# Left robotic hand for the lab catalogue

**Who and why**
- University labs and small automation firms put a hand on a robot arm to handle everyday objects.
- They order from our catalogue, fit it themselves, and want to repair it themselves.

**Product**
- A left, five-finger dexterous hand. Covers and wrist flange are a separate project.
- 500 a year.

**What it must do**
- Curl each finger on its own, swing the thumb across the palm, and bend the thumb: six separate commands.
- Press with 10 N at any fingertip and 15 N at the thumb. Full force is needed for up to a second while a grip tightens.
- Keep its grip when the supply is cut.
- Close from open in 1 s, unloaded.
- Curl a finger at least 150° from root to tip; swing the thumb at least 65°.
- Report position and force for every command.
- Survive 70 N leaned on one fingertip, in any finger position.
- Last 500,000 grips.

**Limits**
- 210 mm from wrist edge to longest fingertip; 95 mm across the four fingers.
- 500 g without covers and flange.
- Dry indoor rooms.

**Must fit**
- Our wrist flange: a tongue 40 mm wide and 5 mm thick at its M3 screws. Three M3 screws 16 mm apart, with an M2.5 screw midway between each pair, all 4.2 mm from the wrist edge.
- Arm supply of 24 V, 2 A at most, and RS485.

**Service**
- A damaged finger comes out without dismantling its neighbours.

**Cost and making**
- Works cost: aim for 2,500 dollars.
- We are a precision machining shop with a small moulding corner.
- Tools must pay for themselves within the first year's hands.
- Assembly is by hand at a bench, about ten hands a week.

---

## What a 10 N fingertip asks of the palm

The longest finger has 32 mm between its joints and 49.3 mm from the second joint to the tip. I take the load 10 mm behind the tip. With the second joint coupled to the first, 10 N on the open finger asks (71 + 0.89 × 39) mm × 10 N = 1.06 N m at the knuckle. The thumb's 15 N acts 74.5 mm from its swing axis: 1.12 N m.

The accidental 70 N is the structural case. The power cut is the holding case.

## Six drives for twelve joints

Six commands need six motors. Each finger has two joints and the thumb four, so the other six joints must follow.

| Choice | Sized at the limit | Result |
|---|---|---|
| Gear motor in each joint | Second joint needs 10 N × 39 mm = 0.39 N m; a 10 mm gear motor peaks at 0.08 | Far too weak, and twelve drives double the dearest bought parts |
| Cords from the palm | 175 N on a 6.1 mm arm, pull only | Needs tensioning at the bench and again in the lab |
| **Push rods and rigid links** | Same 175 N | Chosen |
| Ball screw with brake | Holding 175 N on a 0.635 mm lead asks 18 mN m all the time | Needs a brake in every actuator |
| **Plain thread** | Lead angle 4.75°, locks down to a friction of 0.072 | Chosen; it wastes about two thirds of the torque |
| Folded actuator in the fingers | 25.2 mm deep, against 14.7 in line | Thicker palm |
| In-line actuator in the thumb | About 73 mm between pins; the thumb's base segment has 60 | Does not fit |

So the fingers get in-line actuators and the thumb two folded ones, each with three small gears. All share the nut, rod bush, bearings and driver board, which serves the cost aim.

## Getting the force through a No. 4-40 screw

The motor gives 3 mN m/A through a 20:1 head at 80%. At 1.8 A, less 0.04 A idle, that is 84 mN m. With 0.15 thread friction the screw pushes 268 N; at the continuous 0.45 A it pushes 62 N. The thumb's gears cost a tenth. Each driver stops its motor at 250 N by the load cell.

| Drive | Needs | With pin friction (estimate, to be tested) | Peak available |
|---|---|---|---|
| Finger, crank arm 6.1 mm at the ends | 175 N | 203 N | 250 N |
| Thumb swing, arm 6.5 mm | 172 N | 186 N | 240 N |
| Thumb bend | – | 180 N | 240 N |

The full load lies above the continuous rating. The motor tightens for a second, then switches off, and the screw holds. A thrust ball bearing rated at 590 N static takes the push. The thumb's rods also pull, so each thumb actuator has a second one, with a graded shim.

The screw runs at 13.2 mm/s. A finger uses 2 × 8.2 × sin 42° = 11 mm of the 12 mm travel and shuts in 0.83 s.

A potentiometer beside the nut reads position. A 500 N load cell at the tail reads force.

## A finger that folds when knocked

The rod pushes a steel drive link below the knuckle. A coupling link crosses from the finger base to below the second joint, and turns that joint 90° while the knuckle turns 84°.

The drive link only bears against the housing, so a knock can fold the finger without loading the screw. A compression spring on a flat drawbar opens it again with 3.9 N × 4.45 mm = 17 N mm. The open finger rests on two legs of its base, so a push on the pad passes the actuator by.

That push pries on the base. Its screw sits 3.7 mm from the rear edge: 70 × 108 / 3.7 = 2,050 N, or about 600 MPa in an M2.5 thread. Stainless A2-70 yields at 450 MPa, so these screws are class 10.9, which yields at 940.

## A thumb built round its actuator

A fork swings on the palm. Two cheeks hinge on it and carry the bend actuator, which pushes on the middle segment. Two cross links and a tip link make the other joints follow. A torsion spring keeps the bending linkage on its loaded flanks. Base and knee run in bronze bushes.

## A palm that ends in a 5 mm tongue

The necks beside the wrist window are 4.5 mm wide each. At 5 mm depth, 70 N at a fingertip 175 mm away would give 327 MPa. Two keels make them 9 mm deep: 12,250 N mm / 121 mm³ = 101 MPa while both necks share the load evenly; a finger off the middle loads one of them more, but even one alone would see 202 MPa, of about 500 at which 7075-T6 yields.

The actuators are 11.6 mm wide and stand 16 to 17 mm apart, centre to centre, at their tail pins. Two ribs 2.4 mm wide run between them to the knuckle bar.

## Making 500 sets

A casting die would be spread over only 500 frames, and the casting would still need its holes machined. I mill the frame and keep moulds for small rubber and plastic pieces. Flat links are laser-cut, then reamed in a jig.

| Pieces | Material | Process and what it asks |
|---|---|---|
| Palm frame, knuckle bar, finger bases, skeletons, fork, brackets, tail posts | 7075-T6 | Milled; inside corners rounded for the cutter |
| Finger housings and shells, thumb segments and tip core, actuator cases, gear covers | 6061-T6 | Milled |
| Coupling links, tip link, thumb cheeks | 7075-T6 | Laser-cut, reamed |
| Drive and cross links | 42CrMo4 | Laser-cut, reamed |
| Drawbars | Spring steel | Laser-cut |
| Lead screws, clevises, axles | Stainless 303 | Turned |
| Rods | C45, nickel-plated | Turned; the nickel takes solder |
| Nuts, bearing bushes | Phosphor bronze | Nuts milled, bushes turned |
| Pads, sleeves, thumb cap | NBR | Compression moulded |
| Thumb shells, board carrier | PC-ABS | Injection moulded, with draft |

Bought: gear motors, bearings, sensors, dowel pins, washers and screws. Dry rooms let the hinges run plain and unsealed.

## Six leads to one board

The control board turns 24 V into 8 V. Each actuator has its own driver board and a four-wire lead on one addressed bus. Finger leads pass through openings in the deck and hardly move. The bend actuator's lead is tied to the frame, so the thumb's swing does not pull on its plug.

## Bench order and finger exchange

Actuators come first, with each nut soldered into its bare rod and washed. Each finger is built round its actuator. The knuckle bar goes on the frame, then the fingers, the board, the thumb, the swing actuator with its tail bracket, and last the six plugs.

One screw from the palm side, one from the back and one plug release a finger.

## Check against the brief

| Target | Verdict |
|---|---|
| Six commands | Met: a motor each for four curls, thumb swing and bend |
| 10 N and 15 N | To be tested, since pin friction is an estimate: about 23 to 33% spare after it, with both loads about 10 mm behind the tips. At the very end of a long finger, 10 N takes 205 N before friction; at the thumb's very end, 15 N takes about 203 N to swing. With friction these become about 238 and 220 N, and a limit of 1.5 A would give only 222 and 199 N. So the drivers allow 1.8 A for the tightening second: 222 × 1.76 / 1.46 = 268 N, of which a finger may use 250, and 240 N in the thumb. That leaves 5% and 9% spare (250 / 238 = 1.05 and 240 / 220 = 1.09). It heats the windings 44% more than 1.5 A would, and motor and head are ordered to that rating |
| Grip without power | Not shown yet: the thread locks while friction stays above 0.072. I reckon with 0.15, but grease and the arm's shaking can lower it, so holding has to be tested on run-in screws; if they creep, they need a finer lead or a brake |
| Close in 1 s | Met: 0.83 s |
| Finger curl 150°, thumb swing 65° | Met: 174° and 75° |
| Position and force reported | Sensors on all six drives; accuracy to be tested |
| 70 N on a fingertip | **Missed.** The open finger rests on its stop, where two faces of 1 × 1.5 mm take 70 × 125 / 8 = 1,090 N: 365 MPa, above the 276 at which the 6061 housing yields, so these faces must grow. Just off that stop, 28 N at the very tip of a long finger already puts 28 × 125 / 6.1 = 574 N through the actuator, whose thrust bearing is rated at 590 N; 70 N would put 1,434 N through it. Each finger's push path needs a catch that lets go between 268 and 400 N, so that the finger swings back onto its stop; at 500 N, pushing 6.1 mm below the deck, the tail post would pull its M2 screw with 500 × 6.1 / 3.6 = 850 N, or 410 of the 450 MPa at which it yields. The driver stops the motor at 250 N by the load cell, since at a thread friction of 0.10 it would push 268 × tan 14.6° / tan 11.3° = 350 N and could trip the catch. Its travel, up to 11 mm, and its cost in palm length and weight have to be worked out |
| 500,000 grips | To be tested. The finger spring sees 790 MPa. The thumb spring sees about 1,530 MPa with its curvature factor, which leaves little margin: the wire's fatigue limit has to confirm it, or the spring gets less preload: it holds the thumb open with 77 N mm, where the thumb's weight asks 49 at most. Each finger motor runs 500,000 × 22 / 13.2 s = 231 h, so brush and nut wear must be measured |
| 210 mm long, 95 mm wide | Width met: about 82 mm. Length to be checked: 187 mm as drawn, to which the catches may add 23 mm at most |
| 500 g | To be weighed: budget 395 g, sum of the pieces about 450 g without the catches |
| Wrist flange | Met: tongue 40 mm wide and 5 mm thick at its M3 holes, these 16 mm apart, M2.5 midway, all 4.2 mm from the edge |
| 24 V, 2 A, RS485 | To be tested: 8 V × 4.8 A = 38 W before converter losses, of 48 W. At the 1.8 A limit a stalled motor of 3.5 ohm takes 1.8² × 3.5 / 8 = 1.4 A of the 4.8 A, so only three can tighten that far at once, and the others after them. RS485 is planned at the wrist socket, which the modelled board still lacks |
| Dry rooms | Met: frame anodised, rods nickel-plated, no seals needed |
| Finger exchange | Met: two screws and a plug, neighbours stay |
| 2,500 dollars, tools paid in a year | Not costed; served by six motors, shared actuator parts, laser-cut links and small moulds. Bought parts, bench hours and moulds for eight pieces have to be priced before release |

Trade-offs I accept:
- The six motors would overheat if together they drew 4.8 A without end. Firmware must limit that to the tightening second.
- The thumb swing needs ground washers to keep its end play small.
- The finger springs are soft. With the palm down, a jerk of the arm above an estimated 0.4 g lifts an open finger off its stop for a moment.
- The board carrier has sharp inside corners, to be rounded before its mould is cut.
- The tip link's play leaves about 0.2 mm free at the thumb pad.

The model that follows doesn't have the catches or the larger stop faces yet, and its release waits for them.

design.py (build123d, millimetres) builds the pieces and their assembly, and ends with product, the parts list, where each made piece names the folder of its shop programs. Part 1 of 3:

FILE: design.py
"""Five-finger linkage hand, left, without its covers and wrist flange: six linear servo actuators, twelve joints."""

import functools
import math
from bisect import bisect
from collections import namedtuple
from itertools import accumulate

from build123d import *


PX, NX, PY, NY, PZ, NZ = (1, 0, 0), (-1, 0, 0), (0, 1, 0), (0, -1, 0), (0, 0, 1), (0, 0, -1)
SCREW_D = 2.845  # No. 4-40 UNC, the lead screws: 4.75 degrees of lead, which lock down to a friction of 0.072
PITCH = {1.6: 0.35, 2: 0.4, 2.5: 0.45, SCREW_D: 0.635, 3: 0.5}
SINK = {2: 4.5, 2.5: 5.6}  # ISO 10642 heads
RUN, TIGHT, BRONZE_TIGHT, BOND, LEAD_IN = 0.05, 0.02, 0.04, 0.02, 0.3
PIN_D, EYE_PLAY = 2, 0.03  # ISO 8734 m6 pins: a push fit in holes reamed H7, running in the eyes
EYE_D = PIN_D + EYE_PLAY


def polar(centre, radius, angle):
    return centre[0] + radius * math.cos(math.radians(angle)), centre[1] + radius * math.sin(math.radians(angle))


# Palm
DECK_TOP, DECK_T, DECK_REAR, DECK_FRONT = 19, 4, 15, 37.5
DECK_UNDER = DECK_TOP - DECK_T
RAIL_TOP, RAIL_END, RIB_TOP, RIB_FOOT, RIB_W, RIB_ROOT, RAIL_FOOT = 17, 86, 15.5, 7, 2.4, 28.5, 7
TONGUE_L, TONGUE_W, TONGUE_PITCH, TONGUE_HOLES_X, NECK_W, WINDOW_W = 9, 40, 8, 4.2, 25, 16
TONGUE_T, KEEL_T, KEEL_Y, KEEL_END = 5, 9, (5.5, 20), 18  # two keels run under the necks: 56 MPa with 10 N on each fingertip
RIB_BEND, RIB_HEEL_Y, RIB_HEEL_L, RIB_HEEL_W = (35, 17.1), 14.4, 2.5, 6.8  # the ribs of the knuckle bar pass between the tail posts and stand on the keels
LEAD_WAYS = [((x, 35.3), ys) for x, ys in ((RIB_ROOT, (4, 15)), (RIB_ROOT, (-15, -4)), (RIB_ROOT, (-27.5, -18.5)), (26.5, (28.4, 33)))]  # for the finger leads and their plugs
LEAD_WAY_R, LEAD_WAY_BEVEL = 1.6, 0.5
BAR_T, BAR_POST_HEEL, BAR_POST_W = 3, 5.6, 6.6
BAR_POSTS = [(83.8, 19.3), (83.8, -19.3)]
BAR_DOWELS = [(81.5, 37.5), (81.5, -37.5)]
CARRIER_X, CARRIER_Y, CARRIER_WALL, CARRIER_H = (45, 76.6), (-31.4, 28.4), 1.2, 5.5
CARRIER_SCREWS = [(66, 18.3), (66, -18.3)]
BOARD_X, BOARD_Y, BOARD_NOTCH, BOARD_Z, BOARD_T = (46.8, 75), (-29.6, 26.6), (57.5, -0.6), 19.5, 1.2
BOARD_SCREWS = [(71.6, 23.2), (71.6, 2)]
BOARD_PEG = (50.3, -19)
HEADER_X, HEADER_Y, HEADER_PITCH, HEADER_BODY, HEADER_PIN, HEADER_PIN_L, LEAD_PLUG_L = 59, 0.6, 2, 1.6, 0.5, 4.2, 7.6
LEAD_NETS = ["RX", "TX", "+8V", "GND"]  # named as the controller sees them

# Actuators: x along the rod from the case's rear face, z toward the lid
TRAVEL, SPARE = 12, 0.5  # of nut and sensor, and what is left of it behind the open pose; the fingers use 11 and the thumb 10
CASE_W, CASE_CHAMFER, CASE_WALL, LID_T, BAY_W, FLUTE = 11.6, 1.5, 0.8, 0.5, 8.8, 0.2
SLIM_L, SLIM_H, SLIM_FLOOR, SLIM_MOUTH, SLIM_LID_X = 54.5, 14.7, 5.8, 2.5, 7.5
TWIN_L, TWIN_H, TWIN_FLOOR, TWIN_CHAMFER = 34.5, 25.2, 16, 0.5
FACET, FACET_X, SLIM_NOSE_W = 3, 16, 10  # the cases are pared down where they lie covered
SLIM_RIM, TWIN_RIM = SLIM_H - CASE_W / 2 - LID_T, TWIN_H - CASE_W / 2 - LID_T
THRUST_D, THRUST_W, THRUST_WASHER = 8, 3.5, 1  # thrust ball bearing F3-8M, static rating 590 N
BEARING_D, BEARING_W, BEARING_BORE, WEB, TWIN_WEB = 6, 2, 3, 2.4, 5.1  # ball bearing MR63, which only centres the screw, in the web behind the thrust bearing
THRUST_SHIM, END_PLAY = 0.3, 0.01  # the shim is picked to the measured stack, from 0.1 to 0.5 in steps of 0.01
BEARING_X, TWIN_BEARING_X, GEAR_X = 0.2 - WEB, 0.2 - TWIN_WEB, -TWIN_WEB - THRUST_W - END_PLAY - THRUST_SHIM
SCREW_TAIL, SCREW_END, COLLAR_D, COLLAR_W, RELIEF_D, RELIEF_W = 3, 20.1, 4.6, 0.6, 2, 1
JOURNAL_D = BEARING_BORE + 0.004  # k5
THREAD_X, NUT_X = THRUST_W + COLLAR_W + RELIEF_W, THRUST_W + COLLAR_W + SPARE
NUT_D, NUT_L, NUT_FLANGE, NUT_SPIGOT_D, NUT_TOP, SOLDER_TRAP = 6.4, 6, 3, 4, 2.9, 1
KEY_D, KEYS = 3, [polar((0, 0), 3.7, 270 + side * 45) for side in (-1, 1)]
BUSH_L, BUSH_FLANGE_D, BUSH_FLANGE = 2.2, 9, 0.7
NOSE = THRUST_W + COLLAR_W + NUT_FLANGE + TRAVEL + BUSH_L  # back of the thrust bearing to the front of the case
ROD_D, ROD_PLAY, ROD_OUT, ROD_BORE = 5, 0.03, 3.5, 3.2
ROD_X = NUT_X + NUT_FLANGE
ROD_L = NOSE + ROD_OUT - ROD_X
MOTOR_D, MOTOR_L, MOTOR_STOP_D, SHAFT_D, SHAFT_L, SHAFT_FLAT, HUB_D = 10, 28, 8.5, 2, 3.5, 0.7, 4.2
SLIM_MOTOR_X = SLIM_L - NOSE - WEB
MODULE, TEETH, GEAR_W, GEAR_L, GEAR_ROOM_D = 0.3, 17, 3, 3.3, 6.1
GEAR_STEP, TWIN_MOTOR_X = MODULE * TEETH, TWIN_L - NOSE + GEAR_X + 0.2
GEAR_THREAD = (GEAR_X - GEAR_L - 1.6, GEAR_X - GEAR_L + 0.2)
COVER_T, COVER_SPIGOT, COVER_RIB_W, COVER_SCREWS = 2.1, 0.9, 7.4, [(y, z) for y in (4.2, -4.2) for z in (3.6, -3.6)]
COVER_STEP, COVER_STEP_Z = 0.6, 11
GEAR_ROOM = COVER_SPIGOT + GEAR_W + 0.2
TRACK_X, TRACK_W, TRACK_T, TRACK_Z, TRACK_PINS_X = (3.3, 19.9), 5.6, 0.6, 4.5, 18.9
GUIDE_X, GUIDE_W, SLIDER_W, SLIDER_PEG_D, SLIDER_PEG, WIPER_H = (4, 19.2), 3.1, 2.4, 1.2, 0.7, 0.4
DRIVER_L, DRIVER_W, DRIVER_T, DRIVER_GAP = 31, 8.4, 0.8, 1.3
PLUG_L, PLUG_D, PLUG_SPIGOT, CELL_L, CELL_D = 2, 10.8, 1.5, 6.5, 7
SQUARE_CELL_L, CELL_BLOCK, CELL_FLANGE, CELL_THREAD = 4.2, 3.4, 1.8, 3.7
STUD_L, STUD_RELIEF, STUD_CORE, EYE_REACH, TAIL_REACH, CLEVIS_REACH, CLEVIS_D, CLEVIS_ROOT = 4, 1, 2.3, 3, 4, 7.5, 6, 1.5
POST_L, POST_W, POST_PILOT_D, POST_PILOT, POST_FOOT, POST_THROAT, POST_SCREW_Y = 7.2, 8, 5, 1.5, 3, 3.5, 6.1

# Fingers: origin on the knuckle axis, x toward the tip, z toward the pad
KNUCKLE_Z, KNUCKLE_RANGE = 15, 84
BASE_SCREW_X, BASE_DOWEL_X, BASE_REAR, BASE_W, BASE_LUG_R = -23.8, -18.2, -27.5, 8.2, 2.7
BASE_TAIL_W, BASE_WAIST = 11, (-17, -14.5)  # the base is wider where the knuckle bar covers it
FINGERS = {"index": (81.9, 28.95, 3.5), "middle": (82.6, 9.65, 1), "ring": (82.6, -9.65, -2), "little": (81.9, -28.95, -4)}  # screw and fan angle
PROXIMAL_L, PROXIMAL_RISE, DISTAL_RISE = 32, 4.5, 7
MIDDLE_PIN = polar((0, 0), PROXIMAL_L, PROXIMAL_RISE)
LINK_ROOT, LINK_ARM, LINK_ANGLE, LINK_T = (-7, 4.5), 6.9, 205, 3
LINK_END = polar(MIDDLE_PIN, LINK_ARM, LINK_ANGLE)
CRANK, PIN_WAY_D = 8.2, 2.6  # the crank pin is pushed out through holes in housing and base
CRANK_PIN = polar((0, 0), CRANK, 270 - KNUCKLE_RANGE / 2)
SLIM_X = CRANK_PIN[0] - CLEVIS_REACH - ROD_OUT - SLIM_L
TAIL_PIN = (SLIM_X - PLUG_L - CELL_L - TAIL_REACH, CRANK_PIN[1])
POST_H = DECK_UNDER - KNUCKLE_Z - TAIL_PIN[1]
KNUCKLE_PIN_D, AXLE_D, HEAD_D, HEAD_H = 2.5, 3, 3.8, 0.8
AXLE_THREAD, AXLE_KEY, AXLE_SOCKET = 1.6, 1.5, 1
PAN_THREAD, PAN_D, PAN_H = 2, 4, 1.6  # ISO 7045 M2
WASHER_T, JOINT_WASHER_D, SHAFT_WASHER_D = 1, 5, 7
HOUSING_ROWS = [(-15, 7, -9, 7.6), (9, 7, -9, 7.6), (23, 6.8, -7.2, 7.3), (28, 6.5, -7, 6.7), (36, 6.5, -7, 6.7)]  # x, half width, back, face
HOUSING_R, HOUSING_GAP, HOUSING_WINDOW, HOUSING_FORK, HOUSING_EYE_R, HOUSING_CHIN = 2.5, 8.4, 8.5, 28, 3.4, 27.8
HOUSING_POCKET_X, HOUSING_POCKET_TOP = (5, 19.4), 4.8  # the walls are thinner between the pins
HOUSING_HOLLOW_ANGLE = 252  # of the hollow under the eyes, from the middle pin
HOUSING_W, HOUSING_NOSE_W = 2 * HOUSING_ROWS[0][1], 2 * HOUSING_ROWS[-1][1]
STOP_X, STOP_Z, STOP_FOOT, BRIDGE_END = 1, -7.3, -8.8, 3.8  # the bridge across the back of the housing
SLEEVE_X, SLEEVE_RIM, GROOVE_X, GROOVE_PITCH, GROOVES = (9.4, 22.8), 0.6, (12.2, 21.3), 1.7, 7
SLEEVE_ROWS = [(0, -8.1, 8.1, -10.4, 9.1, 4.8, 0), (12, -8.1, 8.1, -10.2, 9.1, 4.8, 0), (23.5, -7.8, 7.8, -8.5, 8.7, 4.6, 0)]
# The return spring lies on a drawbar in the housing's wall, and opens the middle joint: 3.9 N and 17 N mm open, 5.9 N shut by motor or by a knock
SPRING_D, SPRING_WIRE, SPRING_COILS, SPRING_FREE, SPRING_L = 4.6, 0.45, 16, 26.5, 15.8  # 790 MPa at most
SPRING_PIN, SPRING_Y, SPRING_ROOM = (21.6, -2.7), -3.55, (22.4, -6, -0.3)
DRAW_ARM, DRAW_ANGLE, DRAWBAR_W, DRAWBAR_T, MIDDLE_RANGE = 4.5, 266, 3.5, 0.5, 90
DRAW_PIN = polar(MIDDLE_PIN, DRAW_ARM, DRAW_ANGLE)
DRAW_SPAN, DRAW_RISE = math.dist(SPRING_PIN, DRAW_PIN), math.degrees(math.atan2(DRAW_PIN[1] - SPRING_PIN[1], DRAW_PIN[0] - SPRING_PIN[0]))
DRAWBAR_L = DRAW_SPAN + PIN_D / 2 + SPRING_L
SKELETON_W, SKELETON_GAP, SKELETON_EYE_R, SKELETON_BACK, SPACER_D = HOUSING_GAP - 2 * (WASHER_T + RUN), LINK_T + 0.2, 3.1, -5.8, 4
LINK_SEAT_R, LINK_SEAT_ANGLE, LINK_SHUT_ANGLE = 2.5, 60, 126.2  # the seat on which the shut finger's spacer lands
LINK_SEAT = polar(polar(LINK_END, LINK_ARM, LINK_SHUT_ANGLE), LINK_SEAT_R - (SPACER_D + TIGHT) / 2, LINK_SEAT_ANGLE)
SHELL_REAR, SHELL_FACE, SEAT_X, SEAT_Z, SEAT_W, PAD_NOSE, PAD_GROOVE = 5.3, 2.9, 12, 0.9, 7.4, 16.3, 0.4
HEEL_X, HEEL_TOP, HEEL_R, HEEL_FLOOR, HEEL_ROOM, ARCH_D = -3.8, -4.2, 5.5, SKELETON_BACK - 1, 10.6, 16  # the shell reaches back under the joint, round the housing's eyes
SHOULDER_L, SHOULDER_R, SHOULDER_Z = 7.5, 1.8, -4.3
SPIGOT_D, SPIGOT_Z, SPIGOT_END, SHELL_SCREW_X = 5, -3, 17.3, 15.1
BONE_L, BONE_W, BONE_Z = 11, 6, (-3.6, -1)
SHORT, MEDIUM, LONG = 35, 44.8, 49.3  # middle pin to fingertip

# Thumb: x as the hand's, y out from the swing axis, z along the bending axes
SWING_Y, SWING_Z, SWING_REST, SWING_RANGE, SWING_CRANK, SWING_X = 22.8, 34.5, 15, 75, 8.2, 23.8
SWING_PIN = polar((SWING_Y, SWING_Z), SWING_CRANK, 270 - SWING_RANGE / 2)
FORK_PIN = polar((0, 0), SWING_CRANK, 270 - SWING_RANGE / 2 - SWING_REST)
TWIN_REACH = TWIN_L + ROD_OUT + EYE_REACH
SWING_GAP = 0.5  # between the upright thumb's shell and the swing actuator's case, whose rod rests so much further out
SWING_CASE_Y = SWING_PIN[0] - SWING_GAP - TWIN_REACH
EARS, EAR_R, BRACKET_T, BRACKET_Y = [(16.7, 18.5), (31.6, 33.4)], 3.8, 3, (12.6, 26)
BRACKET_SCREWS, BRACKET_DOWELS = [(21.6, 15.8), (28, 22.3)], [(26.3, 14.8), (20, 21.2)]
SHAFT_HEAD, LINK_HEAD = (7, 2.2), (4.2, 0.6)  # diameter and height
LINK_WASHER_D, LINK_WASHER_T = 6.5, 0.5
FORK_X, FORK_R, FORK_SET_X, FORK_SET_ANGLE = (EARS[0][1] + WASHER_T + RUN, EARS[1][0] - WASHER_T - RUN), 5.95, 28.6, 115
FORK_GAP, FORK_FLOOR = 2 * EAR_R + 0.6, 3.4
BALL_D, BALL_W, RACE_D, RACE_W = 7.1, 5, 10, 3.5  # spherical plain bearing 3 x 10
BALL_Y = SWING_CASE_Y - COVER_T - SQUARE_CELL_L - BALL_W / 2
ANCHOR_X, ANCHOR_Y, ANCHOR_TOP, ANCHOR_TOE, ANCHOR_TOE_H = (15.8, 35), (-35, -29.6), SWING_PIN[1] + 3, -27.5, 2.6
ANCHOR_SCREWS, ANCHOR_DOWELS = ([(x, -31.3) for x in xs] for xs in ((18.2, 31.2), (22, 27.4)))
THUMB_RANGE, KNEE_RANGE, TIP_RANGE = 35, 46.5, 25
THUMB_PLAY = 0.02  # its axles are e7 in holes reamed H7
BASE_PIN, CROSS_ROOT, KNEE_PIN, CROSS_END, TIP_ROOT, TIP_PIN = (23.7, 7.4), (34.2, 5.5), (66.2, 49), (60.3, 51.7), (66.2, 40.3), (84.8, 67.2)
TIP_ARM, TIP_ARM_ANGLE, BEND_ANGLE = 10, 160, 46
TIP_END = polar(TIP_PIN, TIP_ARM, TIP_ARM_ANGLE)
SHELL_ANGLE, SEGMENT_ANGLE, CAP_ANGLE = 51, 36, 30
PUSH_PIN = polar(KNEE_PIN, 12.7, 159)
BEND_TAIL = polar(PUSH_PIN, -(TWIN_REACH + COVER_T + SQUARE_CELL_L + TAIL_REACH), BEND_ANGLE)
PLATE_T, CHEEK_Z, CROSS_Z, CORE_W = 1.2, 6, 7.3, 8
CHEEK_TOP, CLAMP_D, CLAMP_FLANGE_D, CLAMP_FLANGE, SHELL_EYE_D, KNEE_BUSH_D = CHEEK_Z + PLATE_T, 2.7, 4.8, 0.5, 5.6, 4.8
# A torsion spring on the base axle opens the thumb: 77 N mm open and 130 shut, where its weight asks 49 at most. Pins and thread so stay on the flanks that a grip loads
COIL_D, COIL_WIRE, COIL_PITCH, COIL_TURNS, COIL_PRELOAD = 5.6, 1, 1.1, 6, 50  # mean diameter; 1330 MPa at most
SHELL_WALL, SHELL_SEATS, BOSS_TOP, BOSS_SEAT, TIP_SEAT, RECESS_D, POST_WAIST = 1.2, (10.2, 9.3), 11.4, 10.5, 7, 4.4, 4
SHELL_FEET = (CHEEK_TOP + 0.2, CHEEK_TOP + CLAMP_FLANGE)
SHELL_ROWS = [(12, -28.4, 2.2, -11.2, 11.2, (8, 2.8), 0), (26, -29, 5, -11.5, 11.5, (8, 2.8), 0), (50, -29.4, 5.5, -11.5, 11.5, (4.6, 2.7), 0),
              (66, -29.2, 5.5, -11.5, 11.5, (4.4, 2.7), 0), (79, -28, 4.5, -11.2, 11.2, (4.2, 2.8), 0), (86, -26.5, 2.9, -10.8, 10.8, (4.2, 3), 0), (94, -25, -0.3, -10.2, 10.2, (4.2, 3), 0)]
SHELL_EDGE = [(11.5, 27), (11.7, 13, 14), (17, 4.8, 9), (23, 2.2, 6), (33, 6.8, 6), (39.6, 4.2, 3), (47, 8), (76, 36), (71, 44.6), (63, 42.5, 12), (52.5, 45.5, 12),
              (46.8, 55, 9), (52, 63.5, 12), (57.4, 66.8, 1), (56.4, 76), (40, 76)]
SEGMENT_ROWS = [(-14, -3.8, 22.3, -10, 10, (5, 3.6), 0), (5, -3.6, 21.9, -9.9, 9.9, (4, 3.6), 0), (18, -1.4, 19.9, -8.8, 8.8, (3.8, 3.6), 0), (34, 2.2, 17, -7.5, 7.5, (5, 3.6), 0)]
SEGMENT_EDGE = [(57.6, 76), (58.2, 66.6), (52.4, 62.6, 11), (48, 55, 8), (53.2, 46.6, 11), (63.4, 43.3, 11), (68.6, 45, 3), (73, 49), (80, 50), (92, 64), (88.8, 71, 3.6),
                (80.6, 72.2, 7), (76, 76.2), (75.4, 84)]
BOSS_EDGE = [(51.6, 56.4, 3), (56, 48.6, 8), (68.6, 42.8, 4.5), (73.2, 53.6, 7), (65, 63.4, 5.5)]
CREASE, CREASE_SLOPE = ((57, 63.6, 9.3), (75, 73.4, 8)), 48  # the ridge along the middle segment, and the flank that falls from it to the back
CAP_ROWS = [(-4, -2, 15, -8, 8, 3, 0), (8, -2.8, 14.1, -8, 8, 3, 0), (14, -3, 13.4, -7.9, 7.9, 2.9, 0), (20, -1.9, 12.8, -7.3, 7.3, 2.7, 0), (23.6, -0.3, 12.4, -6.3, 6.3, 2.5, 0),
            (26, 1.7, 12, -5, 5, 2.3, 0), (27.6, 4.1, 10.8, -3.1, 3.1, 2.1, 0), (28.4, 6.6, 8.8, -1, 1, 2, 0)]
CORE_BONE, CORE_BONE_R, CORE_SLOT = (20, 6.5), 4, -4

# A hole from its mouth inward. kind: drill, flat (flat bottom), ream or tap; sink: diameter of its countersink
Bore = namedtuple("Bore", "at along d depth kind sink blind", defaults=("drill", 0, False))


def pilot_depth(bore):
    return bore.depth + (3 * PITCH[bore.d] if bore.kind == "tap" else 0.6 if bore.kind == "ream" else 0)


def pilot_d(bore):
    return round(20 * (bore.d - (PITCH[bore.d] if bore.kind == "tap" else 0.15 if bore.kind == "ream" else 0))) / 20


def peg(at, along, d, length, mode=Mode.ADD):
    with Locations(Plane(at, z_dir=along)):
        Cylinder(d / 2, length, align=(Align.CENTER, Align.CENTER, Align.MIN), mode=mode)


def block(xs, ys, zs, mode=Mode.ADD):
    with Locations((min(xs), min(ys), min(zs))):
        Box(*(abs(b - a) for a, b in (xs, ys, zs)), align=Align.MIN, mode=mode)


def drill(bores):
    for b in bores:
        peg(b.at, b.along, b.d, b.depth, Mode.SUBTRACT)
        if b.blind:
            peg(b.at, b.along, pilot_d(b), pilot_depth(b), Mode.SUBTRACT)
        if b.sink:
            with Locations(Plane(b.at, z_dir=b.along)):
                Cone(b.sink / 2, 0, b.sink / 2, align=(Align.CENTER, Align.CENTER, Align.MIN), mode=Mode.SUBTRACT)


def outline(corners):
    """A polygon; a third number rounds that corner."""
    area = sum(a[0] * b[1] - a[1] * b[0] for a, b in zip(corners, [*corners[1:], corners[0]]))
    with BuildSketch() as sketch:
        Polygon(*[c[:2] for c in corners[::1 if area > 0 else -1]], align=None)
        for c in corners:
            if len(c) > 2:
                fillet(sketch.vertices().sort_by_distance((*c[:2], 0))[0], c[2])
    return sketch.sketch


def both_sides(corners):
    return [*corners, *[(c[0], -c[1], *c[2:]) for c in corners[::-1]]]


def panel(xs, ys, radius):
    with BuildSketch() as sketch:
        with Locations((sum(xs) / 2, sum(ys) / 2)):
            RectangleRounded(abs(xs[1] - xs[0]), abs(ys[1] - ys[0]), radius)
    return sketch.sketch


def lobes(circles):
    """Tangents and arcs round circles (x, y, r), anticlockwise; r < 0 is a hollow, r = 0 a corner."""
    normals = [math.degrees(math.atan2(b[1] - a[1], b[0] - a[0]) - math.acos((a[2] - b[2]) / math.dist(a[:2], b[:2]))) for a, b in zip(circles, [*circles[1:], circles[0]])]
    with BuildSketch() as sketch:
        with BuildLine():
            for k, (c, following) in enumerate(zip(circles, [*circles[1:], circles[0]])):
                come, go = normals[k - 1], normals[k]
                if c[2]:
                    turn = (go - come) % 360 if c[2] > 0 else -((come - go) % 360)
                    ThreePointArc(*(polar(c, c[2], come + turn * f) for f in (0, 0.5, 1)))
                Line(polar(c, c[2], go), polar(following, following[2], go))
        make_face()
    return sketch.sketch


def raise_z(sketch, z0, z1, mode=Mode.ADD):
    extrude(Plane.XY.offset(z0) * sketch, z1 - z0, dir=PZ, mode=mode)


def across_y(sketch, width, mode=Mode.ADD):
    extrude(Plane.XZ.offset(width / 2) * sketch, width, dir=PY, mode=mode)


def along_x(sketch, x0, x1, mode=Mode.ADD):
    extrude(Plane.YZ.offset(x0) * sketch, x1 - x0, dir=PX, mode=mode)


def spin(profile):
    """A turned body along x from points (x, diameter); a third number is the radius of the arc that leads there."""
    points = [(p[0], p[1] / 2, *p[2:]) for p in profile]
    ring = [(points[0][0], 0), *points, (points[-1][0], 0), (points[0][0], 0)]
    with BuildSketch() as sketch:
        with BuildLine():
            for a, b in zip(ring, ring[1:]):
                if len(b) > 2:
                    RadiusArc(a[:2], b[:2], b[2])
                elif a[:2] != b:
                    Line(a[:2], b)
        make_face()
    revolve(sketch.sketch, Axis.X)


def section(x, y0, y1, z0, z1, n, mid, slope, side):
    """The outline across x. n: 2 an ellipse, 5 nearly square, (toward y0, toward y1). Both halves lean in from mid by slope, the draft."""
    y, half, edges = (y0 + y1) / 2, (y1 - y0) / 2, []
    turns = [(k * math.pi / 400, n[k < 200]) for k in range(401)]
    for high in (z1 - mid, z0 - mid):
        lean = min(slope * abs(high), 0.6 * half)
        rise = [abs(math.sin(t)) ** (2 / p) if 0 < k < 400 else 0 for k, (t, p) in enumerate(turns)]
        fine = [Vector(x, y + (half - lean * r) * math.copysign(abs(math.cos(t)) ** (2 / p), math.cos(t)), mid + high * r) for (t, p), r in zip(turns, rise)]
        run = [0, *accumulate((b - a).length for a, b in zip(fine, fine[1:]))]
        spots = [(bisect(run, s := run[-1] * k / 12) - 1, s) for k in range(1, 12)]
        points = [fine[0], *(fine[i] + (fine[i + 1] - fine[i]) * ((s - run[i]) / (run[i + 1] - run[i])) for i, s in spots), fine[-1]]
        ways = [Vector(0, -lean, way * high).normalized() * (run[-1] / 12) for way in (1, -1)]
        edges.append(Edge.make_spline(points, ways, parameters=list(range(13)), scale=False))
    return Wire([edges[0], Edge.make_line((x, y0, mid), (x, y1, mid))] if side else edges)


def even(rows, count=20):
    """Rows at even steps, on curves that pass through the given ones and never overshoot them."""
    flat = [(*r[:5], *(r[5] if isinstance(r[5], tuple) else (r[5], r[5])), r[6]) for r in rows]
    steps = [math.hypot(b[0] - a[0], max(abs(v - u) for u, v in zip(a[1:5], b[1:5]))) for a, b in zip(flat, flat[1:])]
    rates = [[(v - u) / h for u, v in zip(a, b)] for a, b, h in zip(flat, flat[1:], steps)]
    slopes = [rates[0], *([2 * p * q / (p + q) if p * q > 0 else 0 for p, q in zip(a, b)] for a, b in zip(rates, rates[1:])), rates[-1]]
    out = []
    for i in range(count):
        s, k = i * sum(steps) / (count - 1), 0
        while k < len(steps) - 1 and s > steps[k]:
            s, k = s - steps[k], k + 1
        t, h = s / steps[k], steps[k]
        r = [(1 + 2 * t) * (1 - t) ** 2 * a + t * (1 - t) ** 2 * h * p + t * t * (3 - 2 * t) * b + t * t * (t - 1) * h * q for a, b, p, q in zip(flat[k], flat[k + 1], slopes[k], slopes[k + 1])]
        out.append((*r[:5], (r[5], r[6]), r[7]))
    return out


def body(rows, wall=0.0, half=False, draft=0.0):
    """A smooth solid along x through rows (x, y0, y1, z0, z1, n, mid). With wall: the room inside; half: only what lies above mid."""
    rows = [(r[0], r[1] + wall, r[2] - wall, r[3] + wall, r[4] - wall, r[5], r[6] - 0.3 * bool(wall)) for r in rows]
    return Solid.make_loft([section(*r, math.tan(math.radians(draft)), half) for r in even(rows)])


FINGER = [Pos(x, y, KNUCKLE_Z) * Rot(0, 0, fan) * Pos(-BASE_SCREW_X, 0, 0) for x, y, fan in FINGERS.values()]
DISTAL = [f * Pos(MIDDLE_PIN[0], 0, MIDDLE_PIN[1]) * Rot(0, -DISTAL_RISE, 0) for f in FINGER]
DRAWBAR = [f * Pos(DRAW_PIN[0], SPRING_Y, DRAW_PIN[1]) * Rot(0, -DRAW_RISE, 0) for f in FINGER]
THUMB = Pos(0, SWING_Y, SWING_Z) * Rot(SWING_REST, 0, 0)
SLIM = [f * Pos(SLIM_X, 0, CRANK_PIN[1]) * Rot(180, 0, 0) for f in FINGER]
TWIN = [Pos(SWING_X, SWING_CASE_Y, SWING_PIN[1]) * Rot(0, 0, 90),
        THUMB * Pos(*PUSH_PIN) * Rot(0, 0, BEND_ANGLE) * Pos(-TWIN_REACH, 0, 0) * Rot(90, 0, 0)]
SPINDLE = [a * Pos(SLIM_L - NOSE, 0, 0) for a in SLIM] + [a * Pos(TWIN_L - NOSE, 0, 0) for a in TWIN]
ROD_REST = [0] * len(SLIM) + [SWING_GAP, 0]
ROD = [s * Pos(out, 0, 0) for s, out in zip(SPINDLE, ROD_REST)]
MOTOR = [a * Pos(SLIM_MOTOR_X, 0, 0) for a in SLIM] + [a * Pos(TWIN_MOTOR_X, 0, 2 * GEAR_STEP) * Rot(0, 0, 180) for a in TWIN]
DRIVER = [s * Pos(NOSE - DRIVER_GAP - DRIVER_L, 0, SLIM_FLOOR if k < 4 else TWIN_FLOOR) for k, s in enumerate(SPINDLE)]


def point(place, x, y=0, z=0):
    return [round(v, 4) for v in (place * Pos(x, y, z)).position]


def way(place, *direction):
    return [round(v, 6) for v in (place * Pos(*direction)).position - place.position]


TAIL_POSTS = [f * Pos(TAIL_PIN[0], 0, TAIL_PIN[1]) * Rot(0, 0, turn) for f, turn in zip(FINGER, (180, 180, 0, 0))]

# ---------------------------------------------------------------- palm

FRAME_BORES = [
    *(Bore((TONGUE_HOLES_X, k * TONGUE_PITCH, DECK_TOP), NZ, 3.5, TONGUE_T) for k in (-2, 0, 2)),  # M3 screws of the wrist flange
    *(Bore((TONGUE_HOLES_X, k * TONGUE_PITCH, DECK_TOP), NZ, 2.5, TONGUE_T, "tap", blind=True) for k in (-1, 1)),
    *(Bore((*point(p, 0, POST_SCREW_Y)[:2], DECK_TOP), NZ, 2, DECK_T, "tap") for p in TAIL_POSTS),
    *(Bore((*point(p, 0)[:2], DECK_UNDER), PZ, POST_PILOT_D, POST_PILOT + 0.1, "flat") for p in TAIL_POSTS),
    *(Bore((*p, DECK_TOP), NZ, 2.5, DECK_T, "tap", blind=p == BRACKET_SCREWS[0]) for p in BRACKET_SCREWS),  # the first screw and the first dowel stand over a rib
    *(Bore((*p, DECK_TOP), NZ, 2.7, DECK_T) for p in ANCHOR_SCREWS),
    *(Bore((*p, DECK_TOP), NZ, PIN_D, DECK_T, "ream", blind=p == BRACKET_DOWELS[0]) for p in BRACKET_DOWELS + ANCHOR_DOWELS),
    *(Bore((*p, DECK_TOP), NZ, 2.7, DECK_T + 1.2) for p in BAR_POSTS),
    *(Bore((*p, RIB_FOOT), PZ, 5, DECK_UNDER - 1.2 - RIB_FOOT, "flat") for p in BAR_POSTS),
    *(Bore((*p, DECK_TOP), NZ, PIN_D, 4, "ream", blind=True) for p in BAR_DOWELS),
    *(Bore((*p, RIB_TOP), NZ, 2, 5, "tap", blind=True) for p in CARRIER_SCREWS),
    Bore((57, 37.1, RAIL_TOP), NZ, 1, 2, blind=True)]
COVER_HOLE = Bore((22, -35, 11), PY, 2.2, 1.3, sink=4)  # for a screw of the back cover


def make_palm_frame():
    tongue = [(DECK_REAR, NECK_W / 2, 1.6), (TONGUE_L, NECK_W / 2, 1.6), (TONGUE_L, TONGUE_W / 2, 1.5), (0, TONGUE_W / 2, 1.5)]
    plan = [*both_sides(tongue), (DECK_REAR, -29.6, 1.6), (12, -29.6, 0.6), (12, -32, 1.5), (19, -35, 3), (35.2, -35), (38, -34.1),
            (77, -36.8, 2), (80, -39.7, 1), (RAIL_END + 2, -39.7), (RAIL_END + 2, 39.7), (74, 39.3), (DECK_FRONT, 37), (24, 35, 6), (DECK_REAR, 29, 3)]
    well = [(DECK_FRONT, -32, 2.1), (RAIL_END, -35.4), (RAIL_END, -41), (95, -41), (95, 41), (RAIL_END, 41), (RAIL_END, 35.4), (77, 35.4, 2), (74, 37.1, 3), (DECK_FRONT, 34.8, 2.1)]
    vault = [(-1, -28), (15.8, -28), (15.8, -33.7, 2.3), (34.2, -33.7, 2.1), (36, -32), (40, -32.1), (40, 34.9), (24.5, 32.8, 5), (KEEL_END, 28.5), (-1, 28.5)]
    keel = [(12, KEEL_Y[0]), (0, KEEL_Y[0]), (0, NECK_W / 2), (DECK_REAR, NECK_W / 2, 1.6), (DECK_REAR, KEEL_Y[1]), (KEEL_END, KEEL_Y[1], 2)]
    heel = [(KEEL_END - RIB_HEEL_L, RIB_HEEL_Y, RIB_HEEL_W), (KEEL_END, RIB_HEEL_Y, RIB_HEEL_W), (KEEL_END, RIB_HEEL_Y, RIB_W, 1.6)]  # x, y, width and corner radius
    with BuildPart() as frame:
        raise_z(outline(plan), 0, DECK_TOP)
        raise_z(outline(well), 0, DECK_TOP, Mode.SUBTRACT)
        raise_z(outline(vault), 0, DECK_TOP - TONGUE_T, Mode.SUBTRACT)
        raise_z(outline([(KEEL_END, -27.5), (15.8, -29.5), *vault[2:-1]]), 0, DECK_UNDER, Mode.SUBTRACT)
        raise_z(outline(both_sides(keel)), DECK_TOP - KEEL_T, DECK_UNDER)
        block((DECK_FRONT, 77), (-45, 45), (RAIL_TOP, DECK_TOP), Mode.SUBTRACT)
        block((0, 95), (-45, 45), (0, RAIL_FOOT), Mode.SUBTRACT)
        block((RIB_ROOT, 76), (-RIB_W / 2, RIB_W / 2), (RIB_FOOT, RIB_TOP))
        for (x, y), screw in zip(BAR_POSTS, CARRIER_SCREWS):
            rib = [*heel, (*RIB_BEND, RIB_W), (x, y, RIB_W)]
            raise_z(outline([(c[0], math.copysign(c[1], y) + side * c[2] / 2, *c[3:]) for side in (1, -1) for c in rib[::side]]), RIB_FOOT, RIB_TOP)
            raise_z(panel((x - BAR_POST_HEEL, x + BAR_POST_W / 2), (y - BAR_POST_W / 2, y + BAR_POST_W / 2), 1.5), RIB_FOOT, DECK_TOP)
            peg((*screw, RIB_FOOT), PZ, 5, RIB_TOP - RIB_FOOT)
        for xs, ys in LEAD_WAYS:
            raise_z(panel(xs, ys, LEAD_WAY_R), DECK_UNDER, DECK_TOP, Mode.SUBTRACT)
        for xs, ys in LEAD_WAYS[:3]:
            drafted(xs, ys, LEAD_WAY_R, DECK_TOP - LEAD_WAY_BEVEL, DECK_TOP, LEAD_WAY_BEVEL, Mode.SUBTRACT)
        raise_z(panel((TONGUE_L + 0.7, 16), (-WINDOW_W / 2, WINDOW_W / 2), 1.6), 0, DECK_TOP, Mode.SUBTRACT)
        raise_z(panel((TONGUE_L - 0.3, TONGUE_L + 1.9), (-WINDOW_W / 2 - 1, WINDOW_W / 2 + 1), 1.05), DECK_TOP - 0.8, DECK_TOP, Mode.SUBTRACT)
        drill([*FRAME_BORES, COVER_HOLE])
    return frame.part


BAR_BORES = [
    *(Bore((x, y, BAR_T), NZ, 2.7, BAR_T, sink=SINK[2.5]) for x, y, _ in FINGERS.values()),
    *(Bore((*point(f, BASE_DOWEL_X)[:2], BAR_T), NZ, PIN_D + RUN, BAR_T, "ream") for f in FINGER),
    *(Bore((*p, BAR_T), NZ, 2.5, BAR_T, "tap") for p in BAR_POSTS),
    *(Bore((*p, BAR_T), NZ, PIN_D + RUN, BAR_T, "ream") for p in BAR_DOWELS)]


def make_knuckle_bar():
    plan = [(74.8, 39.7), (75.4, 35), (77.3, 32, 3), (78, 0, 200), (78, -33.4, 2), (76.8, -35.4), (80, -40.3, 1), (86, -40.5), (86, -38.8), (90.8, -38.6, 0.5),
            (92, -12, 200), (92, 12, 200), (90, 39.7, 0.5)]
    with BuildPart() as bar:
        raise_z(outline(plan), 0, BAR_T)
        drill(BAR_BORES)
    return bar.part


def drafted(xs, ys, radius, z0, z1, grow, mode=Mode.ADD):
    wider = panel((xs[0] - grow, xs[1] + grow), (ys[0] - grow, ys[1] + grow), radius + grow)
    loft([Plane.XY.offset(z0) * panel(xs, ys, radius), Plane.XY.offset(z1) * wider], ruled=True, mode=mode)


def taper(at, d0, d1, height, mode=Mode.ADD):
    with Locations(at):
        Cone(d0 / 2, d1 / 2, height, align=(Align.CENTER, Align.CENTER, Align.MIN), mode=mode)


def make_board_carrier():
    w, rise = CARRIER_WALL, BOARD_Z - RIB_TOP
    with BuildPart() as carrier:
        drafted(CARRIER_X, CARRIER_Y, 1.8, 0, CARRIER_H, -0.1)
        drafted((CARRIER_X[0] + w, CARRIER_X[1] - w), (CARRIER_Y[0] + w, CARRIER_Y[1] - w), 0.6, w, CARRIER_H, 0.1, Mode.SUBTRACT)
        along_x(outline([(-17, CARRIER_H), (-16.7, w + 0.6), (24, w + 0.6), (24.3, CARRIER_H)]), CARRIER_X[0], CARRIER_X[0] + w, Mode.SUBTRACT)  # plugs and leads pass here
        for p in BOARD_SCREWS:
            taper((*p, w), 4.1, 4, rise - w)
            taper((*p, 0), 1.56, 1.66, rise, Mode.SUBTRACT)
        taper((*BOARD_PEG, w), 3.7, 3.6, rise - w)
        taper((*BOARD_PEG, 0), 1.56, 1.66, rise, Mode.SUBTRACT)
        for p in CARRIER_SCREWS:
            taper((*p, 0), 2.3, 2.36, w, Mode.SUBTRACT)
    return carrier.part


BOARD_EDGE = [(BOARD_X[0], BOARD_Y[0], 2), (BOARD_X[1], BOARD_Y[0], 2), (BOARD_X[1], BOARD_Y[1], 2), (BOARD_NOTCH[0], BOARD_Y[1], 0.5), (*BOARD_NOTCH, 0.5), (BOARD_X[0], BOARD_NOTCH[1], 0.5)]


def make_control_board():
    with BuildPart() as board:
        raise_z(outline(BOARD_EDGE), 0, BOARD_T)
        drill(Bore((*p, 0), PZ, 2.2, BOARD_T) for p in [*BOARD_SCREWS, BOARD_PEG])
    return board.part


# Header and plugs: 2.00 mm pitch, 0.5 square pins. x = 0 is the face that the plugs seat on
HEADER = Pos(BOARD_NOTCH[0] - HEADER_BODY, HEADER_Y + 5.5 * HEADER_PITCH, BOARD_Z + BOARD_T / 2)
PORTS = [HEADER * Pos(0, 4 * HEADER_PITCH * k, 0) * Rot(turn, 0, 0) * Pos(0, 0, HEADER_PITCH / 2) for turn in (0, 180) for k in (-1, 0, 1)]
POLES = [(k - 1.5) * HEADER_PITCH for k in range(4)]


def square_bar(xs, y, z, size, mode=Mode.ADD):
    block(xs, (y - size / 2, y + size / 2), (z - size / 2, z + size / 2), mode)


def make_header_body():
    with BuildPart() as header:
        with Locations((HEADER_BODY / 2, 0, 0)):
            Box(HEADER_BODY, 12 * HEADER_PITCH, 2 * HEADER_PITCH)
        with BuildSketch(Plane.YZ), GridLocations(HEADER_PITCH, HEADER_PITCH, 12, 2):
            Rectangle(HEADER_PIN, HEADER_PIN)
        extrude(amount=HEADER_BODY, mode=Mode.SUBTRACT)
    return header.part


def make_header_pin():
    with BuildPart() as pin:
        square_bar((-HEADER_PIN_L, HEADER_BODY + 0.8), 0, 0, HEADER_PIN)
        square_bar((HEADER_BODY + 0.3, HEADER_BODY + 2.6), 0, (BOARD_T + HEADER_PIN - HEADER_PITCH) / 2, HEADER_PIN)
    return pin.part


def make_lead_plug():
    half = HEADER_PITCH / 2 - 0.03
    with BuildPart() as plug:
        block((-LEAD_PLUG_L, 0), (POLES[0] - half, POLES[-1] + half), (-half, half))
        for y in POLES:
            square_bar((-HEADER_PIN_L - 0.3, 0), y, 0, HEADER_PIN - TIGHT, Mode.SUBTRACT)  # the contact, which grips the pin
            square_bar((-LEAD_PLUG_L, 1.5 - LEAD_PLUG_L), y, 0, 1.3, Mode.SUBTRACT)
            square_bar((-4.6, -2.6), y, half + 0.3, 1.2, Mode.SUBTRACT)  # window of the contact's latch
    return plug.part


# ---------------------------------------------------------------- actuators


def case_section(top, edge=0):
    h, c = CASE_W / 2, CASE_CHAMFER
    side = [(h - c, -h), (h, c - h), (h, top - edge), *[(h - edge, top)] * bool(edge)]
    return outline([*side, *[(-y, z) for y, z in side[::-1]]])


def keyways(length):
    """Drilled before the nut's bore, which leaves half of each. Their mouths vent the bore and take a grease needle."""
    return [Bore((length, *at), NX, KEY_D, NOSE - THRUST_W, "flat") for at in KEYS]


def nose_bores(length, behind):
    return [Bore((length, 0, 0), NX, BEARING_D + BOND, NOSE + behind, "ream"), Bore((length, 0, 0), NX, THRUST_D, NOSE, "seat", THRUST_D + LEAD_IN)]


def cut_guide(length, floor):
    """The sensor's track lies in a rebate, on a ledge all round the slot in which the slider runs."""
    rear, front = (length - NOSE + x for x in TRACK_X)
    raise_z(panel((rear - RUN, front + RUN), (-TRACK_W / 2 - RUN, TRACK_W / 2 + RUN), 1.6), TRACK_Z, floor, Mode.SUBTRACT)
    raise_z(panel([length - NOSE + x for x in GUIDE_X], (-GUIDE_W / 2, GUIDE_W / 2), 1.52), 3, TRACK_Z, Mode.SUBTRACT)

def cut_facets(length):
    """The lower edges are chamfered deeper from FACET_X on, where the cutter runs out."""
    h = CASE_W / 2
    for side in (1, -1):
        along_x(outline([(side * (h - FACET), -h), (side * h, -h), (side * h, FACET - h)]), FACET_X, length, Mode.SUBTRACT)
        taper((FACET_X, side * (h + 0.5), -h), 2 * FACET + 1, 0, FACET + 0.5, Mode.SUBTRACT)


SLIM_BORES = [*nose_bores(SLIM_L, WEB), Bore((0, 0, 0), PX, MOTOR_D, SLIM_MOTOR_X, "seat", MOTOR_D + LEAD_IN)]


def make_finger_case():
    with BuildPart() as case:
        along_x(case_section(SLIM_RIM), 0, SLIM_L)
        raise_z(panel((-3, SLIM_L - 1), (-BAY_W / 2, BAY_W / 2), 1.6), SLIM_FLOOR, SLIM_RIM, Mode.SUBTRACT)  # bay for board and lead
        raise_z(panel((-3, SLIM_L - 1), (CASE_WALL - CASE_W / 2, CASE_W / 2 - CASE_WALL), 1.6), SLIM_FLOOR + DRIVER_T / 2, SLIM_RIM, Mode.SUBTRACT)
        block((0, SLIM_MOUTH), (-CASE_W, CASE_W), (SLIM_FLOOR, SLIM_RIM), Mode.SUBTRACT)  # the lead turns aside here
        cut_guide(SLIM_L, SLIM_FLOOR)
        cut_facets(SLIM_L)
        for side in (1, -1):
            raise_z(panel((SLIM_MOTOR_X + 0.2, SLIM_L + 5), (side * SLIM_NOSE_W / 2, side * CASE_W), 2.1), -CASE_W, SLIM_FLOOR - CASE_WALL, Mode.SUBTRACT)
        raise_z(panel((PLUG_SPIGOT, PLUG_SPIGOT + 5), (-3, 3), 1.6), 3.6, SLIM_FLOOR, Mode.SUBTRACT)  # window for the motor's wires
        for k in range(5):  # grip notches
            for side in (1, -1):
                x = SLIM_MOUTH + 0.8 + 1.9 * k
                raise_z(panel((x, x + 1.1), (side * 4.2, side * 7), 0.52), -CASE_W / 2, CASE_CHAMFER - CASE_W / 2 + 0.1, Mode.SUBTRACT)
        drill(keyways(SLIM_L) + SLIM_BORES)
    return case.part


TWIN_BORES = [*nose_bores(TWIN_L, TWIN_WEB), Bore((0, 0, 0), PX, THRUST_D, TWIN_L - NOSE - TWIN_WEB, "seat", THRUST_D + LEAD_IN),
              Bore((0, 0, 2 * GEAR_STEP), PX, MOTOR_D, TWIN_MOTOR_X + MOTOR_L, "seat", MOTOR_D + LEAD_IN),
              Bore((0, 0, 2 * GEAR_STEP), PX, MOTOR_STOP_D, TWIN_L - CASE_WALL, "flat"),  # the motor stops on the step
              *(Bore((0, y, z), PX, 1.6, 4.7, "tap", blind=True) for y, z in COVER_SCREWS)]


def make_thumb_case():
    with BuildPart() as case:
        along_x(case_section(TWIN_RIM, TWIN_CHAMFER), 0, TWIN_L)
        raise_z(panel((-3, TWIN_L - CASE_WALL), (-BAY_W / 2, BAY_W / 2), 1.6), TWIN_FLOOR, TWIN_RIM, Mode.SUBTRACT)  # bay for board and lead
        cut_guide(TWIN_L, TWIN_FLOOR)
        cut_facets(TWIN_L)
        raise_z(panel((TWIN_L - 5, TWIN_L - CASE_WALL), (-4, 4), 1.6), 2 * GEAR_STEP + 0.5, TWIN_FLOOR, Mode.SUBTRACT)  # window for the motor's wires
        peg((0, 0, GEAR_STEP), PX, GEAR_ROOM_D, GEAR_ROOM, Mode.SUBTRACT)
        for side in (1, -1):  # cooling flutes
            for k in range(5):
                extrude(Plane.XZ.offset(side * CASE_W / 2) * panel((14.5 + 3 * k, 16.6 + 3 * k), (-2, 16), 1.02), FLUTE, dir=(0, side, 0), mode=Mode.SUBTRACT)
        drill(keyways(TWIN_L) + TWIN_BORES)
    return case.part


def make_finger_lid():
    with BuildPart() as lid:
        raise_z(panel((SLIM_LID_X, SLIM_L), (-CASE_W / 2, CASE_W / 2), 0.5), 0, LID_T)
    return lid.part


def make_thumb_lid():
    half = CASE_W / 2 - TWIN_CHAMFER
    with BuildPart() as lid:
        raise_z(panel((0, TWIN_L), (-half, half), 0.8), 0, LID_T)
        raise_z(panel((-3, 3), (-2, 2), 1.5), 0, LID_T, Mode.SUBTRACT)  # the lead leaves here
    return lid.part


COVER_BORES = [Bore((COVER_SPIGOT, 0, 0), NX, 5.2, COVER_SPIGOT + 0.9, "flat"), Bore((COVER_SPIGOT, 0, GEAR_STEP), NX, PIN_D, COVER_SPIGOT + COVER_T, "ream", PIN_D + LEAD_IN),
               *(Bore((-COVER_T, y, z), PX, 1.7, COVER_T) for y, z in COVER_SCREWS)]


def make_gear_cover():
    """Its two spigots enter the bores of screw and motor, and so set the idler midway between them. Behind the motor it narrows, to pass between the fork's lugs, and steps back from the link axle."""
    h, c, rib = CASE_W / 2, CASE_CHAMFER, COVER_RIB_W / 2
    side = [(h - c, -h), (h, c - h), (h, 7), (rib, 9.5, 3.1), (rib, TWIN_FLOOR - 0.1, 1)]
    with BuildSketch() as spigots:
        Circle((THRUST_D - BOND) / 2)
        with Locations((0, 2 * GEAR_STEP)):
            Circle((MOTOR_D - BOND) / 2)
        with Locations((0, GEAR_STEP)):
            Rectangle(3.8, 2 * GEAR_STEP)
        fillet(spigots.vertices().sort_by_distance((0, GEAR_STEP, 0))[:4], 1.05)
    with BuildPart() as cover:
        along_x(outline([*side, *[(-y, *rest) for y, *rest in side[::-1]]]), -COVER_T, 0)
        along_x(spigots.sketch, 0, COVER_SPIGOT)
        block((-COVER_T, COVER_STEP - COVER_T), (-h, h), (COVER_STEP_Z, TWIN_FLOOR), Mode.SUBTRACT)
        drill(COVER_BORES)
    return cover.part


def screw_profile(tail, shoulder):
    return [*tail, (shoulder, tail[-1][1]), (shoulder, BEARING_BORE - 0.3), (shoulder + 0.2, JOURNAL_D), (THRUST_W, JOURNAL_D), (THRUST_W, COLLAR_D), (THRUST_W + COLLAR_W, COLLAR_D),
            (THRUST_W + COLLAR_W, RELIEF_D), (THREAD_X, RELIEF_D), (THREAD_X, SCREW_D), (SCREW_END - 0.25, SCREW_D), (SCREW_END, SCREW_D - 0.5)]


SCREW_PROFILE = screw_profile([(BEARING_X - SCREW_TAIL, SHAFT_D - 0.4), (BEARING_X - SCREW_TAIL + LEAD_IN, SHAFT_D - BOND)], BEARING_X)
THUMB_SCREW_PROFILE = screw_profile([(GEAR_THREAD[0], 1.5), (GEAR_THREAD[0] + 0.25, SHAFT_D), (GEAR_THREAD[1], SHAFT_D), (GEAR_THREAD[1], 1.5),
                                     (GEAR_THREAD[1] + 0.7, 1.5), (GEAR_THREAD[1] + 0.7, SHAFT_D)], GEAR_X)


def flatted_screw(profile, shoulder):
    with BuildPart() as part:
        spin(profile)
        block((profile[0][0], shoulder), (-2, 2), (SHAFT_FLAT - BOND / 2, 2), Mode.SUBTRACT)
    return part.part


def make_lead_screw():
    """A finger's rod only pushes, and the return spring keeps the collar on its thrust bearing."""
    return flatted_screw(SCREW_PROFILE, BEARING_X)


def make_thumb_lead_screw():
    """The thumb's rods pull as well: a second thrust bearing lies behind the web.

    The nut clamps the gear on the journal's shoulder, past the balls; the shim under the gear leaves the two bearings their end play.
    """
    return flatted_screw(THUMB_SCREW_PROFILE, GEAR_X)


def barrel(x0, x1, d, edge=0.2):
    return [(x0, d - 2 * edge), (x0 + edge, d), (x1 - edge, d), (x1, d - 2 * edge)]


NUT_BORES = [Bore((NUT_L, 0, 0), NX, SCREW_D, NUT_L, "tap"), Bore((NUT_FLANGE / 2, 0, NUT_TOP), NZ, SLIDER_PEG_D, SLIDER_PEG, blind=True)]


def make_nut():
    """Two lugs run in the keyways of the case and take the screw's torque; the sensor's slider is pegged into the flat."""
    lug = KEY_D / 2 - RUN
    flange = [(0, 0, NUT_D / 2), (*polar((0, 0), 4.3, 189), -1.05), (*KEYS[0], lug), (0, -4.2, -1.55), (*KEYS[1], lug), (*polar((0, 0), 4.3, -9), -1.05)]
    with BuildPart() as nut:
        along_x(lobes(flange), 0, NUT_FLANGE)
        block((0, NUT_FLANGE), (-NUT_D, NUT_D), (NUT_TOP, NUT_D), Mode.SUBTRACT)
        peg((0, 0, 0), PX, NUT_SPIGOT_D - RUN, NUT_L)
        chamfer(nut.faces().sort_by(Axis.X)[-1].edges(), 0.15)
        drill(NUT_BORES)
    return nut.part


ROD_PROFILE = barrel(0, ROD_L, ROD_D - ROD_PLAY, 0.1)
NUT_SEAT = Bore((0, 0, 0), PX, NUT_SPIGOT_D, NUT_L - NUT_FLANGE + SOLDER_TRAP, "flat")  # the solder stops where the gap opens, short of the thread
ROD_BORES = [Bore((0, 0, 0), PX, ROD_BORE, ROD_L - STUD_L, "flat"), NUT_SEAT, Bore((ROD_L, 0, 0), NX, 3, STUD_L, "tap")]
ROD_EYE_X = ROD_L + EYE_REACH
THUMB_ROD_PROFILE = [*ROD_PROFILE[:2], (ROD_EYE_X + 1.3, ROD_D - ROD_PLAY), (ROD_EYE_X + 2.4, ROD_D - 2.3)]
THUMB_ROD_BORES = [Bore((0, 0, 0), PX, ROD_BORE, ROD_L - 3, "flat"), NUT_SEAT]
THUMB_ROD_CROSS_BORES = [Bore((ROD_EYE_X, ROD_D / 2, 0), NY, EYE_D, ROD_D, "ream", EYE_D + LEAD_IN),
                         Bore((ROD_L - 4.2, 0, -ROD_D / 2), PZ, 1, 1.2)]  # the flux is washed out through this one


def make_push_rod():
    with BuildPart() as rod:
        spin(ROD_PROFILE)
        drill(ROD_BORES)
    return rod.part


def make_thumb_rod():
    """Rod and eye are one piece, since the eye keeps the swing actuator from rolling on its ball."""
    with BuildPart() as rod:
        spin(THUMB_ROD_PROFILE)
        drill(THUMB_ROD_BORES + THUMB_ROD_CROSS_BORES)
    return rod.part


BUSH_PROFILE = [(-BUSH_L, THRUST_D - 0.4), (LEAD_IN - BUSH_L, THRUST_D + BRONZE_TIGHT), (0, THRUST_D + BRONZE_TIGHT), (0, BUSH_FLANGE_D), (BUSH_FLANGE - 0.2, BUSH_FLANGE_D), (BUSH_FLANGE, BUSH_FLANGE_D - 0.4)]
BUSH_BORES = [Bore((-BUSH_L, 0, 0), PX, ROD_D + RUN, BUSH_L + BUSH_FLANGE, "ream", ROD_D + 0.5)]


def make_rod_bush():
    with BuildPart() as bush:
        spin(BUSH_PROFILE)
        drill(BUSH_BORES)
    return bush.part


def flatted_bore():
    """The broached hole that takes the flats of motor shaft and lead screw."""
    with BuildSketch() as sketch:
        Circle(SHAFT_D / 2)
        with Locations((0, SHAFT_FLAT + SHAFT_D / 2)):
            Rectangle(SHAFT_D, SHAFT_D, mode=Mode.SUBTRACT)
    return sketch.sketch


GEAR_D = GEAR_STEP + 2 * MODULE
IDLER_PROFILE = [(-GEAR_L, GEAR_D), (GEAR_W - GEAR_L, GEAR_D)]
GEAR_PROFILE = [*IDLER_PROFILE, (GEAR_W - GEAR_L, HUB_D), (0, HUB_D)]
IDLER_BORES = [Bore((GEAR_W - GEAR_L, 0, 0), NX, EYE_D, GEAR_W, "ream", EYE_D + LEAD_IN)]
BACKLASH = 0.03


def gear(keyed):
    pitch_r = GEAR_STEP / 2
    base_r, involute = pitch_r * math.cos(math.radians(20)), lambda a: math.tan(a) - a
    radii = [base_r, pitch_r, pitch_r + MODULE + 0.02]
    half = [math.degrees((math.pi * MODULE / 2 - BACKLASH) / GEAR_STEP + involute(math.radians(20)) - involute(math.acos(base_r / r))) for r in radii]
    with BuildPart() as wheel:
        spin(GEAR_PROFILE if keyed else IDLER_PROFILE)
        with BuildSketch(Plane.YZ.offset(-GEAR_L)):
            for k in range(TEETH):
                flanks = [[polar((0, 0), r, 360 / TEETH * (k + side) + (1 - 2 * side) * h) for r, h in zip([pitch_r - 1.25 * MODULE, *radii], [half[0], *half])] for side in (0, 1)]
                with BuildLine():
                    for flank in flanks:
                        ThreePointArc(*flank[1:])
                    Polyline(flanks[0][1], flanks[0][0], flanks[1][0], flanks[1][1])
                    Polyline(flanks[0][3], polar((0, 0), pitch_r + 1, 360 / TEETH * (k + 0.5)), flanks[1][3])
                make_face()
        extrude(amount=GEAR_W, dir=PX, mode=Mode.SUBTRACT)
        if keyed:
            along_x(Rot(0, 0, -90) * flatted_bore(), -GEAR_L, 0, Mode.SUBTRACT)
        else:
            drill(IDLER_BORES)
    return wheel.part


def make_transfer_gear():
    return gear(keyed=True)


def make_idler_gear():
    return gear(keyed=False)


PLUG_PROFILE = [(-PLUG_L, CELL_D), (-0.6, PLUG_D), (0, PLUG_D), (0, MOTOR_D - 2 * BOND), (PLUG_SPIGOT - LEAD_IN, MOTOR_D - 2 * BOND), (PLUG_SPIGOT, MOTOR_D - 0.4)]
PLUG_BORES = [Bore((PLUG_SPIGOT, 0, 0), NX, 3, PLUG_L + PLUG_SPIGOT, "tap")]


def make_tail_plug():
    with BuildPart() as plug:
        spin(PLUG_PROFILE)
        drill(PLUG_BORES)
    return plug.part


def rod_end_profile(d, reach):
    return [(-STUD_L, STUD_CORE), (0.35 - STUD_L, 3), (-STUD_RELIEF, 3), (-STUD_RELIEF, STUD_CORE), (0, STUD_CORE), (0, d), (reach + 1, d), (reach + 2.4, d - 2.8)]


CLEVIS_BORES = [Bore((CLEVIS_REACH, CLEVIS_D / 2, 0), NY, PIN_D, CLEVIS_D, "ream", PIN_D + 2 * LEAD_IN)]


def make_clevis():
    with BuildPart() as clevis:
        spin(rod_end_profile(CLEVIS_D, CLEVIS_REACH))
        block((CLEVIS_ROOT, 12), (-LINK_T / 2 - 0.1, LINK_T / 2 + 0.1), (-4, 4), Mode.SUBTRACT)
        drill(CLEVIS_BORES)
    return clevis.part


POST_BORES = [Bore((0, POST_SCREW_Y, POST_H), NZ, 2.2, POST_H - POST_THROAT), Bore((0, -POST_W / 2, 0), PY, PIN_D, POST_W, "ream", PIN_D + LEAD_IN)]


def make_tail_post():
    """Its screw stands beside the fork and is reached from the back of the hand, so a finger comes out by itself."""
    with BuildPart() as post:
        raise_z(panel((-POST_L / 2, POST_L / 2), (-POST_W / 2, POST_SCREW_Y + 1.8), 0.5), -POST_FOOT, POST_H)
        peg((0, 0, POST_H), PZ, POST_PILOT_D - RUN, POST_PILOT)
        chamfer(post.faces().sort_by(Axis.Z)[-1].edges(), LEAD_IN)
        for ys in ((-ROD_D / 2 - 0.1, ROD_D / 2 + 0.1), (POST_W / 2, 10)):
            block((-5, 5), ys, (-POST_FOOT, POST_THROAT), Mode.SUBTRACT)
        drill(POST_BORES)
    return post.part
